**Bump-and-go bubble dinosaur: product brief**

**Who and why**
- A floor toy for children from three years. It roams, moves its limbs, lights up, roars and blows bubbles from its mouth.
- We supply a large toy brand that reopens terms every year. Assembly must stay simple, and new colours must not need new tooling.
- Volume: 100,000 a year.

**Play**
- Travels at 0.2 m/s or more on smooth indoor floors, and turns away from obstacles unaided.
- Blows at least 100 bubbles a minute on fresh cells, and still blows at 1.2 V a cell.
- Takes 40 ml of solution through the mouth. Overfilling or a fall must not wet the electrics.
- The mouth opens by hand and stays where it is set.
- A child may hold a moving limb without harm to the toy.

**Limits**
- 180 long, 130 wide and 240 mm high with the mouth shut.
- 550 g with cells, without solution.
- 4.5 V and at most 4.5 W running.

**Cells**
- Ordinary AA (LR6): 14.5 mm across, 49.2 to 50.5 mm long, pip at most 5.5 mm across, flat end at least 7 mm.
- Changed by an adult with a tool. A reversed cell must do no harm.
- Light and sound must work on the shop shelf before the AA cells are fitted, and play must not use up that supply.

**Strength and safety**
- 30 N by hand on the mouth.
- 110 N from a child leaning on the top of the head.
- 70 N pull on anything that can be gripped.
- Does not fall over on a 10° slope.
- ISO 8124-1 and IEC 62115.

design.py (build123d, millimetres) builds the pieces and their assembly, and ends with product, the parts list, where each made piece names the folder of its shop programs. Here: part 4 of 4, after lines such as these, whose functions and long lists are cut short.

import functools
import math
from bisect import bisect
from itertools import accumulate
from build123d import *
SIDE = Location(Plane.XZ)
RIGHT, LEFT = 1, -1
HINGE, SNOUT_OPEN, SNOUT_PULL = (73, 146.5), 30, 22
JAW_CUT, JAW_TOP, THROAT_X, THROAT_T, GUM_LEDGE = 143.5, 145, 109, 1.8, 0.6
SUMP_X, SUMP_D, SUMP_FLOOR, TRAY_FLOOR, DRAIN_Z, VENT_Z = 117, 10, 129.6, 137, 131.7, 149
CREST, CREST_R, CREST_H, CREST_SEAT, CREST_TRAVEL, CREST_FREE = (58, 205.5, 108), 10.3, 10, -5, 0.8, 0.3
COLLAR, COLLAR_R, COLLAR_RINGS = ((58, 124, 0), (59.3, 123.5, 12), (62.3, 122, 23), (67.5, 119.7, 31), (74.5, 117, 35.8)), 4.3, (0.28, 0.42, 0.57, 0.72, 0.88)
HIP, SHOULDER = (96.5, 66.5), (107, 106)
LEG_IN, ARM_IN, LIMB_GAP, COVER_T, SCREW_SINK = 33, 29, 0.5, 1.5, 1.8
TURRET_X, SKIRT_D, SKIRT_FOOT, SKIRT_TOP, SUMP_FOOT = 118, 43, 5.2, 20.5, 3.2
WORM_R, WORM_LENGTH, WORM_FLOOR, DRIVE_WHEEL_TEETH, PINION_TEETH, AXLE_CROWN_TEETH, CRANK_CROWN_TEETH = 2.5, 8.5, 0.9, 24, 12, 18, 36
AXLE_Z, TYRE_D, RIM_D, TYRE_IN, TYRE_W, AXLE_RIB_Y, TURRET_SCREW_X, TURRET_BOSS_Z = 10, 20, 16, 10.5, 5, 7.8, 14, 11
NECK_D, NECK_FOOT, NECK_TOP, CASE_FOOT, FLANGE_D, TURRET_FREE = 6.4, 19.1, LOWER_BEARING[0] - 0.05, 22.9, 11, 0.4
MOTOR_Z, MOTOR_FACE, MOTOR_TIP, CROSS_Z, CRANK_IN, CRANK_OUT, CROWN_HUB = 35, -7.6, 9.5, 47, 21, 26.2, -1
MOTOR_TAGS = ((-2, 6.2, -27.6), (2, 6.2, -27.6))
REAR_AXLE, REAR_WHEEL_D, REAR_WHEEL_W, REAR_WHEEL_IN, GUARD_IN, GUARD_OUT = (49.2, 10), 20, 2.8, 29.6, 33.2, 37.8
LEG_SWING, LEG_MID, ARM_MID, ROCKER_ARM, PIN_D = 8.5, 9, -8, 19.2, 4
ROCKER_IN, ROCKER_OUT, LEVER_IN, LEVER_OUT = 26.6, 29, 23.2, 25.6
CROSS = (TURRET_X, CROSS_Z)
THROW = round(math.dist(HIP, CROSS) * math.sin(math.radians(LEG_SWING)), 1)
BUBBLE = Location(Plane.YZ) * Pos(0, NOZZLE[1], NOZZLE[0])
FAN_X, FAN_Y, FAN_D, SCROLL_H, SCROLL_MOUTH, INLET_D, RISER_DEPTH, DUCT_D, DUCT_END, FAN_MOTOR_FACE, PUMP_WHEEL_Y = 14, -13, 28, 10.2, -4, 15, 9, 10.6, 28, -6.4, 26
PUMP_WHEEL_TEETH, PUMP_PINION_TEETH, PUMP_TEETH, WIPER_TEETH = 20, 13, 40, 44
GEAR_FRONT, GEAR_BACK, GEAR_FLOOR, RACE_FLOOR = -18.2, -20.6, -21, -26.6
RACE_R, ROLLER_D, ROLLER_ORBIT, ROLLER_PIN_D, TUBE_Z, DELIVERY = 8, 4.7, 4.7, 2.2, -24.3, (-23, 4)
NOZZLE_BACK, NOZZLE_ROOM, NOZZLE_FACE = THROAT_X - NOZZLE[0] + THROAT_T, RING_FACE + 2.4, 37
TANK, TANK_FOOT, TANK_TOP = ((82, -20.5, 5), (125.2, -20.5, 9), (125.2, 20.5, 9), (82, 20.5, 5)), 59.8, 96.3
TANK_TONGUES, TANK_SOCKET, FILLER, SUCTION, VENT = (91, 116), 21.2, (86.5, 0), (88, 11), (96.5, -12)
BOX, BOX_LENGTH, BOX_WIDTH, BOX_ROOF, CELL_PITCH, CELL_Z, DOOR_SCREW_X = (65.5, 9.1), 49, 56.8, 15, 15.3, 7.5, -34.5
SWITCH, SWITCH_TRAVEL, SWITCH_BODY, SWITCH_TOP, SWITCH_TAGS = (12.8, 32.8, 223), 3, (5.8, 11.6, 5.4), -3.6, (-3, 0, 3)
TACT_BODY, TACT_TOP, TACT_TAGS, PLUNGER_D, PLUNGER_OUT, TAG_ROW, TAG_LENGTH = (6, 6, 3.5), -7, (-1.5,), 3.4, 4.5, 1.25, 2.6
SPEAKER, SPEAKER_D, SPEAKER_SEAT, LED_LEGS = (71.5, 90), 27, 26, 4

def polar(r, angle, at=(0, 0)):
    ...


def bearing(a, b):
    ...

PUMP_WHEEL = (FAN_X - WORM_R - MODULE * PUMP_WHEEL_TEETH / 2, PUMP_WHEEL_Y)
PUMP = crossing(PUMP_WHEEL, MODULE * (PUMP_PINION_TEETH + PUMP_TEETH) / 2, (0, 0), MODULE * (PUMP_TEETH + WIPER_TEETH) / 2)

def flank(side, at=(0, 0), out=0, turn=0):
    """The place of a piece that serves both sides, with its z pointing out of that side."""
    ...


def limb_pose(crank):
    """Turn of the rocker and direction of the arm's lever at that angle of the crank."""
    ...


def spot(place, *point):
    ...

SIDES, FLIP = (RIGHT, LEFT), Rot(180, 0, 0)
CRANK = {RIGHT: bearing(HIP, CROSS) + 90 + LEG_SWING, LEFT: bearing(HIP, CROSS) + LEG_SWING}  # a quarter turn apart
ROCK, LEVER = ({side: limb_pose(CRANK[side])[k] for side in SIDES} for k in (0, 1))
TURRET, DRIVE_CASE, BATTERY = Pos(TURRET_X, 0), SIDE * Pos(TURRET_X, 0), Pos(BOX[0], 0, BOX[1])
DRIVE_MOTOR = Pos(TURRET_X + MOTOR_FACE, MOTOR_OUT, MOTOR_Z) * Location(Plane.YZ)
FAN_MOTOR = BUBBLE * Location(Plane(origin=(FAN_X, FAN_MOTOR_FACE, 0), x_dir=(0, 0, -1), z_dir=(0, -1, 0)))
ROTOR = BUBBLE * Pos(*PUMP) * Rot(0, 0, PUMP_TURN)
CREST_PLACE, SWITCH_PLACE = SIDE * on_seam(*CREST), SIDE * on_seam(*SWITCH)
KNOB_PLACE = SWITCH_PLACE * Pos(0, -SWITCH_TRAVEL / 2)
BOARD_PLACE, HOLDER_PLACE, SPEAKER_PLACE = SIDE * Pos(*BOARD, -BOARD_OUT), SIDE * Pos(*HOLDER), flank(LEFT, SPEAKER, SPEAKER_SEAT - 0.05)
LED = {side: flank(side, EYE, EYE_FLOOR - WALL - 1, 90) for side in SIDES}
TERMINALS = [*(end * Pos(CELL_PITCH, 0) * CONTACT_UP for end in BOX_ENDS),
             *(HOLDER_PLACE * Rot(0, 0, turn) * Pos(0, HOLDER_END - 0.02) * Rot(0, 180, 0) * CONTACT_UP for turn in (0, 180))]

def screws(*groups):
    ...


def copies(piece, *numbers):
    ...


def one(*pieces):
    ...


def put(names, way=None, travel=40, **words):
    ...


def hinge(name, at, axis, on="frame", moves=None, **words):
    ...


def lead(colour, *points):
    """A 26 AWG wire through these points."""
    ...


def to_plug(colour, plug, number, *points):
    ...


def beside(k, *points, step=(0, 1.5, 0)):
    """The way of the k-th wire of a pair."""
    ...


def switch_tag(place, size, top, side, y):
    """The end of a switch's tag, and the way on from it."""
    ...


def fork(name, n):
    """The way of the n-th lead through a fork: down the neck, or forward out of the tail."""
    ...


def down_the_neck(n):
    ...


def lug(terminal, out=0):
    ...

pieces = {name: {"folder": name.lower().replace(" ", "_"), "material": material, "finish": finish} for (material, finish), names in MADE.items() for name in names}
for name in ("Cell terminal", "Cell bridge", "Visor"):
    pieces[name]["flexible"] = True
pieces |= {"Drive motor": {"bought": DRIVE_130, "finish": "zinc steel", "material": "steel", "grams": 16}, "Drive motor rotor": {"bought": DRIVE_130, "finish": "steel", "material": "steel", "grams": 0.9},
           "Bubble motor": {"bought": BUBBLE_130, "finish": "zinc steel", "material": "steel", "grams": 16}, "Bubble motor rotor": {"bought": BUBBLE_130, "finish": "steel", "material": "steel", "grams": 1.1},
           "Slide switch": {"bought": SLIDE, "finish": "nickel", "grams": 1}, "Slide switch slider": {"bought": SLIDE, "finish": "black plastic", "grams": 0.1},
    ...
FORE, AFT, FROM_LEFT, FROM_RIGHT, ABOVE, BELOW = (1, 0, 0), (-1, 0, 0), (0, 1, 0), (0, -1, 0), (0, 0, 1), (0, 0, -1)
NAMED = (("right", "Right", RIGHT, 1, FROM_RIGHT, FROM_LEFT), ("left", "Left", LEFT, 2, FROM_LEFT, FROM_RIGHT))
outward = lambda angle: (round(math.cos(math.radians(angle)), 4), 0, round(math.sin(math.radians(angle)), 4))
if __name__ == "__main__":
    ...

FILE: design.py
    limb_steps = {
        low: [{"group": f"{low} leg", "steps": [put(one(f"{up} leg")), put(one(f"{up} leg cover"), inner), put(screws(f"{low} leg"), inner), put(copies("Leg link", n), outer), put(copies("Knee disc", n) + copies("Small disc", n), outer)]},
              {"group": f"{low} arm", "steps": [put(one(f"{up} arm")), put(one(f"{up} arm cover"), inner), put(screws(f"{low} arm"), inner), put(copies("Small disc", n + 2), outer)]},
              put([f"@{low} leg"], outer), put(one(f"{up} rocker"), inner), put(copies("Pivot screw", n), inner), put([f"@{low} arm"], outer), put(copies("Arm lever", n), inner), put(copies("Pivot screw", n + 2), inner),
              put(copies("Wheel pin", n), inner), put(copies("Rear wheel", n), inner), put(copies("Eye lamp", n), inner), put(copies("Eye", n), outer)]
        for low, up, side, n, outer, inner in NAMED}
    swing = {side: [LEG_SWING * way - ROCK[side] for way in (-1, 1)] for side in SIDES}
    arm_swing = {side: sorted(limb_pose(bearing(HIP, CROSS) + way * (90 + LEG_SWING))[1] - LEVER[side] for way in (-1, 1)) for side in SIDES}
    slide_tag = lambda side, n: switch_tag(SWITCH_PLACE, SWITCH_BODY, SWITCH_TOP, side, SWITCH_TAGS[n])
    MOTOR_RATED, MOTOR_STALL, MOTOR_SPEED = 0.001, 0.005, 9000 * 6  # N m, degrees a second

    product = {
        "name": "Bump-and-go bubble dinosaur",
        "yearly": 100000,
        "pieces": pieces,
        "bodies": {
            "frame": one("Left shell", "Right shell"),
            "turret": one("Turret", "Skirt") + screws("skirt"),
            "drive axle": one("Drive axle", "Axle crown") + copies("Drive wheel", 1, 2) + copies("Tyre", 1, 2),
            "upright shaft": one("Upright shaft", "Foot pinion", "Drive worm wheel"),
            "drive rotor": one("Drive motor rotor", "Worm"),
            "cranks": one("Cross shaft", "Crank crown", "Clutch spider") + copies("Crank", 1, 2),
            **{f"{low} leg": one(f"{up} leg", f"{up} leg cover", f"{up} rocker") + copies("Leg link", n) + copies("Knee disc", n) + copies("Small disc", n) + copies("Pivot screw", n) + screws(f"{low} leg") for low, up, _, n, *_ in NAMED},
            **{f"{low} arm": one(f"{up} arm", f"{up} arm cover") + copies("Arm lever", n) + copies("Small disc", n + 2) + copies("Pivot screw", n + 2) + screws(f"{low} arm") for low, up, _, n, *_ in NAMED},
            "right wheel": ["Rear wheel-1"], "left wheel": ["Rear wheel-2"],
            "snout": one("Snout", "Upper teeth"),
            "blower": one("Bubble motor rotor", "Impeller") + ["Worm-2"],
            "pump worm wheel": one("Pump worm wheel"), "pump": one("Pump rotor"), "roller 1": ["Pump roller-1"], "roller 2": ["Pump roller-2"],
            "wiper": one("Wiper gear", "Wiper shaft", "Wiper"),
            "crest": one("Crest", "Push switch plunger"), "switch": one("Switch knob", "Slide switch slider")},
        "joins": [
            *([f"{a}-1", f"{b}-1", "press"] for a, b in (("Drive axle", "Axle crown"), ("Upright shaft", "Foot pinion"), ("Upright shaft", "Drive worm wheel"), ("Drive motor rotor", "Worm"), ("Cross shaft", "Clutch spider"),
                                                         ("Bubble motor rotor", "Impeller"), ("Wiper shaft", "Wiper gear"), ("Wiper shaft", "Wiper"), ("Worm wheel pin", "Front blower case"), ("Pump pin", "Rear blower case"),
                                                         ("Crest", "Push switch plunger"), ("Feed tube", "Film ring"), ("Feed tube", "Tank lid"), ("Filler tube", "Mouth floor"), ("Filler tube", "Tank lid"), ("Vent tube", "Mouth floor"), ("Vent tube", "Tank lid"))),
            ["Bubble motor rotor-1", "Worm-2", "press"], ["Tank lid-1", "Tank-1", "weld"],
            # Nothing is cemented across the seam: with snout and visor off, six screws open the body
            *([f"{a}-1", f"{b}-1", "glue"] for a, b in (("Upper teeth", "Snout"), ("Lower teeth", "Mouth floor"), ("Belly window", "Left shell"), ("Speaker", "Left shell"), ("Film ring", "Front blower case"), ("Nozzle", "Film ring"))),
            *(join for _, up, _, n, *_ in NAMED for join in (
                [f"Drive wheel-{n}", "Drive axle-1", "press"], [f"Tyre-{n}", f"Drive wheel-{n}", "press"], [f"Crank-{n}", "Cross shaft-1", "press"], [f"Wheel pin-{n}", f"{up} shell-1", "press"],
                [f"Eye-{n}", f"{up} shell-1", "glue"], [f"Eye lamp-{n}", f"{up} shell-1", "glue"], [f"Leg link-{n}", f"{up} leg-1", "glue"], [f"Knee disc-{n}", f"{up} leg-1", "glue"],
                [f"Small disc-{n}", f"{up} leg-1", "glue"], [f"Small disc-{n + 2}", f"{up} arm-1", "glue"], [f"Friction ring-{n}", f"{up} shell-1", "glue"], ["Visor-1", f"{up} shell-1", "snap"]))],
        "joints": [
            hinge("turret", (TURRET_X, 0, CASE_FOOT), ABOVE),
            hinge("drive axle", (TURRET_X, 0, AXLE_Z), FROM_LEFT, on="turret"),
            hinge("upright shaft", (TURRET_X, 0, MOTOR_Z), ABOVE),
            hinge("drive rotor", spot(DRIVE_MOTOR, 0, 0, 0), FORE),
            hinge("cranks", (TURRET_X, 0, CROSS_Z), FROM_LEFT),
            *(hinge(f"{low} hip", spot(flank(side, HIP), 0, 0, LEG_IN - 2), FROM_RIGHT, moves=f"{low} leg", range=[round(swing[side][0] - 0.1, 1), round(swing[side][1] + 0.1, 1)]) for low, _, side, *_ in NAMED),
            *(hinge(f"{low} shoulder", spot(flank(side, SHOULDER), 0, 0, ARM_IN - 2), FROM_RIGHT, moves=f"{low} arm", range=[round(arm_swing[side][0] - 0.1, 1), round(arm_swing[side][1] + 0.1, 1)]) for low, _, side, *_ in NAMED),
            *(hinge(f"{low} wheel", spot(flank(side, REAR_AXLE), 0, 0, REAR_WHEEL_IN + REAR_WHEEL_W / 2), FROM_LEFT) for low, _, side, *_ in NAMED),
            hinge("snout", spot(SIDE, *HINGE, 0), FROM_RIGHT, range=[0, SNOUT_OPEN], holds_by=["Friction ring-1", "Snout-1"]),
            hinge("blower", spot(FAN_MOTOR, 0, 0, 0), ABOVE),
            hinge("pump worm wheel", spot(BUBBLE, *PUMP_WHEEL, 0), FORE),
            hinge("pump", spot(BUBBLE, *PUMP, GEAR_FRONT), FORE),
            *(hinge(f"roller {n}", spot(ROTOR, x, 0, TUBE_Z), FORE, on="pump") for n, x in ((1, -ROLLER_ORBIT), (2, ROLLER_ORBIT))),
            hinge("wiper", spot(BUBBLE, 0, 0, 0), FORE),
            {"name": "crest", "type": "slide", "on": "frame", "moves": "crest", "at": spot(CREST_PLACE, 0, 0, 0), "axis": outward(CREST[2]), "range": [-CREST_TRAVEL, 0], "holds_by": ["Push switch-1", "Push switch plunger-1"]},
            {"name": "switch", "type": "slide", "on": "frame", "moves": "switch", "at": spot(KNOB_PLACE, 0, 0, 0), "axis": outward(SWITCH[2] - 90), "range": [0, SWITCH_TRAVEL], "holds_by": ["Slide switch-1", "Slide switch slider-1"]}],
        "stops": [*({"joint": "snout", "at": at, "between": ["Snout-1", "Right hub cap-1"]} for at in (0, SNOUT_OPEN)),
                  *({"joint": "switch", "at": at, "between": ["Slide switch slider-1", "Slide switch-1"]} for at in (0, SWITCH_TRAVEL)),
                  {"joint": "crest", "at": -CREST_TRAVEL, "between": ["Crest-1", "Left shell-1"]}],
        "couples": [
            {"follows": "upright shaft", "drive": "drive rotor", "ratio": 1 / DRIVE_WHEEL_TEETH, "between": ["Drive worm wheel-1", "Worm-1"]},
            {"follows": "drive axle", "drive": "upright shaft", "ratio": PINION_TEETH / AXLE_CROWN_TEETH, "between": ["Axle crown-1", "Foot pinion-1"]},
            {"follows": "cranks", "drive": "upright shaft", "ratio": -PINION_TEETH / CRANK_CROWN_TEETH, "between": ["Crank crown-1", "Drive worm wheel-1"]},
            {"follows": "pump worm wheel", "drive": "blower", "ratio": -1 / PUMP_WHEEL_TEETH, "between": ["Pump worm wheel-1", "Worm-2"]},
            {"follows": "pump", "drive": "pump worm wheel", "ratio": -PUMP_PINION_TEETH / PUMP_TEETH, "between": ["Pump rotor-1", "Pump worm wheel-1"]},
            {"follows": "wiper", "drive": "pump", "ratio": -PUMP_TEETH / WIPER_TEETH, "between": ["Wiper gear-1", "Pump rotor-1"]}],
        "loops": [pin_in_slot for low, _, side, *_ in NAMED for pin_in_slot in (
            {"type": "slot", "between": [f"{low} leg", "cranks"], "at": spot(flank(side, polar(THROW, CRANK[side], CROSS)), 0, 0, ROCKER_IN + 1), "axis": FROM_LEFT, "along": outward(bearing(HIP, CROSS) + ROCK[side])},
            {"type": "slot", "between": [f"{low} arm", f"{low} leg"], "at": spot(flank(side, polar(ROCKER_ARM, bearing(HIP, SHOULDER) + ROCK[side], HIP)), 0, 0, LEVER_IN + 1), "axis": FROM_LEFT, "along": outward(LEVER[side])})],

        # On a side slope of 8 degrees, with the turret crosswise, the toy leans onto the fin under an ankle, which holds it to 18
        "rolls": {"along": FORE, "wheels": [["drive axle", "Tyre-1"], ["right wheel", "Rear wheel-1"], ["left wheel", "Rear wheel-2"]], "driven_by": "drive axle"},
        # The drive motor gives the axle 250 rpm and, after the worm's loss, 12 mN m through 36 : 1 (0.26 m/s), and the limbs two strokes a second; when the wheels
        # are blocked the same shaft swings the turret. The bubble motor carries the fan, and turns the pump at 146 rpm and the wiper at 133.
        "drives": [{"joint": joint, "by": one(f"{motor} motor", f"{motor} motor rotor"), "rated": MOTOR_RATED, "peak": MOTOR_STALL, "speed": MOTOR_SPEED} for joint, motor in (("drive rotor", "Drive"), ("blower", "Bubble"))],
        # Main rail: three AA cells, 4.5 V, 1 A running. Box, slide switch (the stop), then the board's resettable fuse of 1.5 A, which feeds
        #   the drive motor (0.4 A) and the bubble motor (0.45 A), each by its own plug and a resettable fuse of 0.5 A that trips when it stalls (1.4 A).
        # Logic rail: 4.2 V, 0.1 A, through one diode from the main rail or through another from three LR44 cells. The sound chip on it
        #   drives the speaker and the two eye lamps, and reads the push switch under the crest.
        #   The LR44 cells serve the shop's demonstration: the slide switch's second pole connects them only while it stands at off. They are out of a child's reach in the head.
        "cables": [
            lead("red", lug(TERMINALS[0]), lug(TERMINALS[0], 2.5), (75, 24.5, 37), (52, 21, 39), (46, 13, 42), *fork("tail", 0)[::-1], *slide_tag(LEFT, 1)[::-1]),
            to_plug("red", "supply", 1, *slide_tag(LEFT, 2), *fork("tail", 1), (45, 4, 42.5), (44.2, -3.3, 39.3), (49.5, -7, 34.5), (53.8, -2, 32.5)),
            to_plug("black", "supply", 2, lug(TERMINALS[1]), lug(TERMINALS[1], 4), (52, -18, 38)),
            lead("red", lug(TERMINALS[3]), lug(TERMINALS[3], 2), (56.5, 18.5, 148), (62, 18, 143), (64, 14, 137), *down_the_neck(2), (52, 6, 68), (46, 7, 49), *fork("tail", 3)[::-1], *slide_tag(RIGHT, 1)[::-1]),
            to_plug("red", "demo cells", 1, *slide_tag(RIGHT, 0), *fork("tail", 2), (45, 4, 44.5), (45.5, -3.5, 45), (50, -7, 47.5), (53.8, -2, 49.5)),
            to_plug("black", "demo cells", 2, lug(TERMINALS[2]), lug(TERMINALS[2], 2), (55.5, 20, 166.5), (59.5, 21, 153), (65.5, 14, 139), *down_the_neck(3), (57, -2, 62)),
            *(wire for k, colour in enumerate(("red", "black")) for wire in (
                to_plug(colour, "drive motor", k + 1, spot(DRIVE_MOTOR, *MOTOR_TAGS[k]), *beside(k, (78.5, 6.3, 41), step=(0, 1.8, 0)), *beside(k, (69, 4, 40.4), (61.5, -3.5, 38.5), (67.3, -10.5, 37), (73.3, -4.5, 36), step=(0, 0, 1.5))),
                to_plug(colour, "bubble motor", k + 1, spot(FAN_MOTOR, *MOTOR_TAGS[k]), *beside(k, (86, 18.6, 185), (80, 18.4, 184.9), (75, 18.3, 180), (73, 18.3, 163), (69, 15, 144)), *down_the_neck(k), (73, -3, 54)),
                to_plug(colour, "speaker", k + 1, spot(SPEAKER_PLACE, 4 * k - 2, 0, -5), spot(SPEAKER_PLACE, 4 * k - 2, 0, -10), *beside(k, (62, 4, 78), (56, -5, 54))),
                to_plug("white", "demo button", k + 1, *switch_tag(CREST_PLACE, TACT_BODY, TACT_TOP, SIDES[k], TACT_TAGS[0]), *beside(k, (62, 2, 183), (62.4, 4, 170), (64, 4, 146)), *down_the_neck(8 + k), (57, -2, 69)),
                *(to_plug(colour, f"{low} eye", k + 1, spot(LED[side], 2 * k - 1, 0, 1 - LED_LEGS), *beside(k, (62.5, -18.2 * side, 183.3), (58.5, -18 * side, 178), step=(-1, 0, 1.5)),
                          *beside(k, (61, -16 * side, 160), (64, 6 - 7 * side, 140), step=(1.5, 0, 0)), *down_the_neck(5 + side + k), (73, -3, 66 + 4 * side)) for low, _, side, *_ in NAMED)))],
        "order": [
            {"group": "upright", "steps": [put(one("Upright shaft")), put(one("Foot pinion"), BELOW)]},
            {"group": "axle", "steps": [put(one("Drive axle")), put(one("Axle crown"), FROM_RIGHT), *(put(copies(piece, n), outer) for _, _, _, n, outer, _ in NAMED for piece in ("Drive wheel", "Tyre"))]},
            # Gears, journals and the end of the turret's neck are greased as they go in
            {"group": "turret", "steps": [put(one("Turret")), put(["@upright"], BELOW), put(one("Drive worm wheel"), ABOVE), put(one("Top bearing"), ABOVE), put(["@axle"], BELOW), put(one("Skirt"), BELOW), put(screws("skirt"), BELOW)]},
            {"group": "drive motor", "steps": [put(one("Drive motor", "Drive motor rotor")), put(one("Worm"), FORE)]},
            {"group": "cross shaft", "steps": [put(one("Cross shaft")), put(one("Clutch spider"), FROM_RIGHT), put(one("Crank crown"), FROM_LEFT)]},
            {"group": "drive", "steps": [put(one("Left drive case")), put(["@drive motor"], FROM_RIGHT), put(["@turret"], FROM_RIGHT, 60), put(["@cross shaft"], FROM_RIGHT, 60), put(one("Right drive case"), FROM_RIGHT),
                                         put(screws("drive case"), FROM_RIGHT), put(["Crank-1"], FROM_RIGHT), put(["Crank-2"], FROM_LEFT)]},
            {"group": "bubble motor", "steps": [put(one("Bubble motor", "Bubble motor rotor")), put(one("Impeller"), BELOW), put(["Worm-2"], ABOVE)]},
            {"group": "front case", "steps": [put(one("Front blower case")), put(one("Worm wheel pin"), AFT)]},
            {"group": "tank", "steps": [put(one("Tank")), put(one("Tank lid"), ABOVE)]},
            {"group": "mouth", "steps": [put(one("Mouth floor")), put(one("Lower teeth"), ABOVE)]},
            # The feed tube is stretched round the rollers and pressed into the open race before the lid goes on. Mouth, pump and tank are piped up and tried before they go into the body
            {"group": "bubble unit", "steps": [put(one("Rear blower case")), put(["@bubble motor"], FORE), put(one("Pump worm wheel"), FORE), put(["@front case"], FORE), put(screws("blower case"), FORE),
                                               put(one("Pump pin"), AFT), put(one("Wiper shaft"), FORE, 60), put(one("Wiper gear"), AFT), put(one("Pump rotor"), AFT), put(one("Pump cover"), AFT),
                                               put(copies("Pump roller", 1, 2), AFT), put(one("Feed tube"), in_place="wound"), put(one("Pump lid"), AFT), put(copies("Pump screw", 1, 2), AFT),
                                               put(["@mouth"], FORE), put(copies("Throat screw", 1, 2), FORE), put(one("Film ring"), FORE), put(one("Wiper"), FORE), put(one("Nozzle"), FORE),
                                               put(one("Filler tube"), AFT, 12), put(one("Vent tube"), AFT, 12), put(["@tank"], BELOW)]},
            {"group": "battery box", "steps": [put(one("Battery box")), put(copies("Cell terminal", 1, 2) + copies("Cell bridge", 1, 2), BELOW)]},
            {"group": "holder", "steps": [put(one("Button cell holder")), put(copies("Cell terminal", 3, 4), FROM_RIGHT), *(put(copies("Button cell", n), FROM_RIGHT) for n in (1, 2, 3)), put(one("Button cell cover"), FROM_RIGHT)]},
            {"group": "switch", "steps": [put(one("Slide switch", "Slide switch slider")), put(one("Switch knob"), outward(SWITCH[2]))]},
            {"group": "crest", "steps": [put(one("Push switch", "Push switch plunger")), put(one("Crest"), outward(CREST[2]))]},
            {"group": "snout", "steps": [put(one("Snout")), put(one("Upper teeth"), outward(180 + SNOUT_PULL), 90)]},
            {"group": "right half", "steps": [put(one("Right shell")), *limb_steps["right"]]},
            put(one("Left shell")), *limb_steps["left"],
            put(one("Speaker", "Board"), FROM_RIGHT, 60), put(screws("board"), FROM_RIGHT),
            *(put(names, FROM_RIGHT, 90) for names in (["@battery box"], ["@drive"], ["Belly window-1"], ["@bubble unit"], ["@holder"], ["@switch"])),
            put(copies("Holder screw", 1, 2), FROM_RIGHT), put(["@crest"], FROM_RIGHT),
            put(["@right half"], FROM_RIGHT, 90), put(copies("Shell screw", 1, 2, 3, 5) + one("Rump screw"), FROM_RIGHT, 60),
            put(["Shell screw-4"], path=[[0, -26.5, 0], [35, 0, 0]]),
            put(one("Visor"), outward(96), 60), put(["Friction ring-1"], FROM_RIGHT), put(["Friction ring-2"], FROM_LEFT),
            put(["@snout"], outward(SNOUT_PULL), 110), put(one("Right hub cap"), FROM_RIGHT), put(one("Left hub cap"), FROM_LEFT), put(screws("right cap"), FROM_RIGHT), put(screws("left cap"), FROM_LEFT),
            put(copies("AA cell", 1, 2, 3), BELOW), put(one("Battery door"), turn={"at": spot(BATTERY, BOX_LENGTH / 2, 0, 0), "axis": FROM_RIGHT, "angle": 12}, path=[[-4, 0, -1], [0, 0, -30]]), put(one("Door screw"), BELOW)],
        "show": [{"move": {"switch": SWITCH_TRAVEL, "snout": SNOUT_OPEN}, "seconds": 1}, {"light": True, "seconds": 0.3},
                 {"move": {"drive rotor": 51840, "blower": 64800}, "seconds": 2.4, "steady": True}, {"move": {"turret": 360, "drive rotor": 60480, "blower": 97200}, "seconds": 1.2, "steady": True},
                 {"move": {"drive rotor": 86400, "blower": 129600}, "seconds": 1.2, "steady": True}, {"move": {"snout": 0}, "seconds": 0.6}],
        "spec": {"size": [160, 115, 215], "grams": 440, "volts": 4.5, "watts": 4.5,
                 "flows": [{"of": "air", "bar": 0.001, "in": spot(BUBBLE, FAN_X + 4, FAN_Y - SCROLL_H / 2 - 0.6, 0), "out": spot(BUBBLE, 0, 3.5, NOZZLE_FACE - 1)},
                           {"of": "water", "bar": 0.004, "in": [THROAT_X + 1, 0, DRAIN_Z], "out": [*FILLER, TANK_TOP - 5]},
                           {"of": "air", "bar": 0.004, "in": [*VENT, TANK_TOP], "out": [THROAT_X + 1, VENT[1], VENT_Z]}],
                 "loads": [{"joint": "snout", "newtons": 30}, {"joint": "crest", "newtons": 110}, {"on": "Right shell-1", "at": spot(SIDE, *COLLAR[3]), "newtons": 70, "way": AFT}]}}
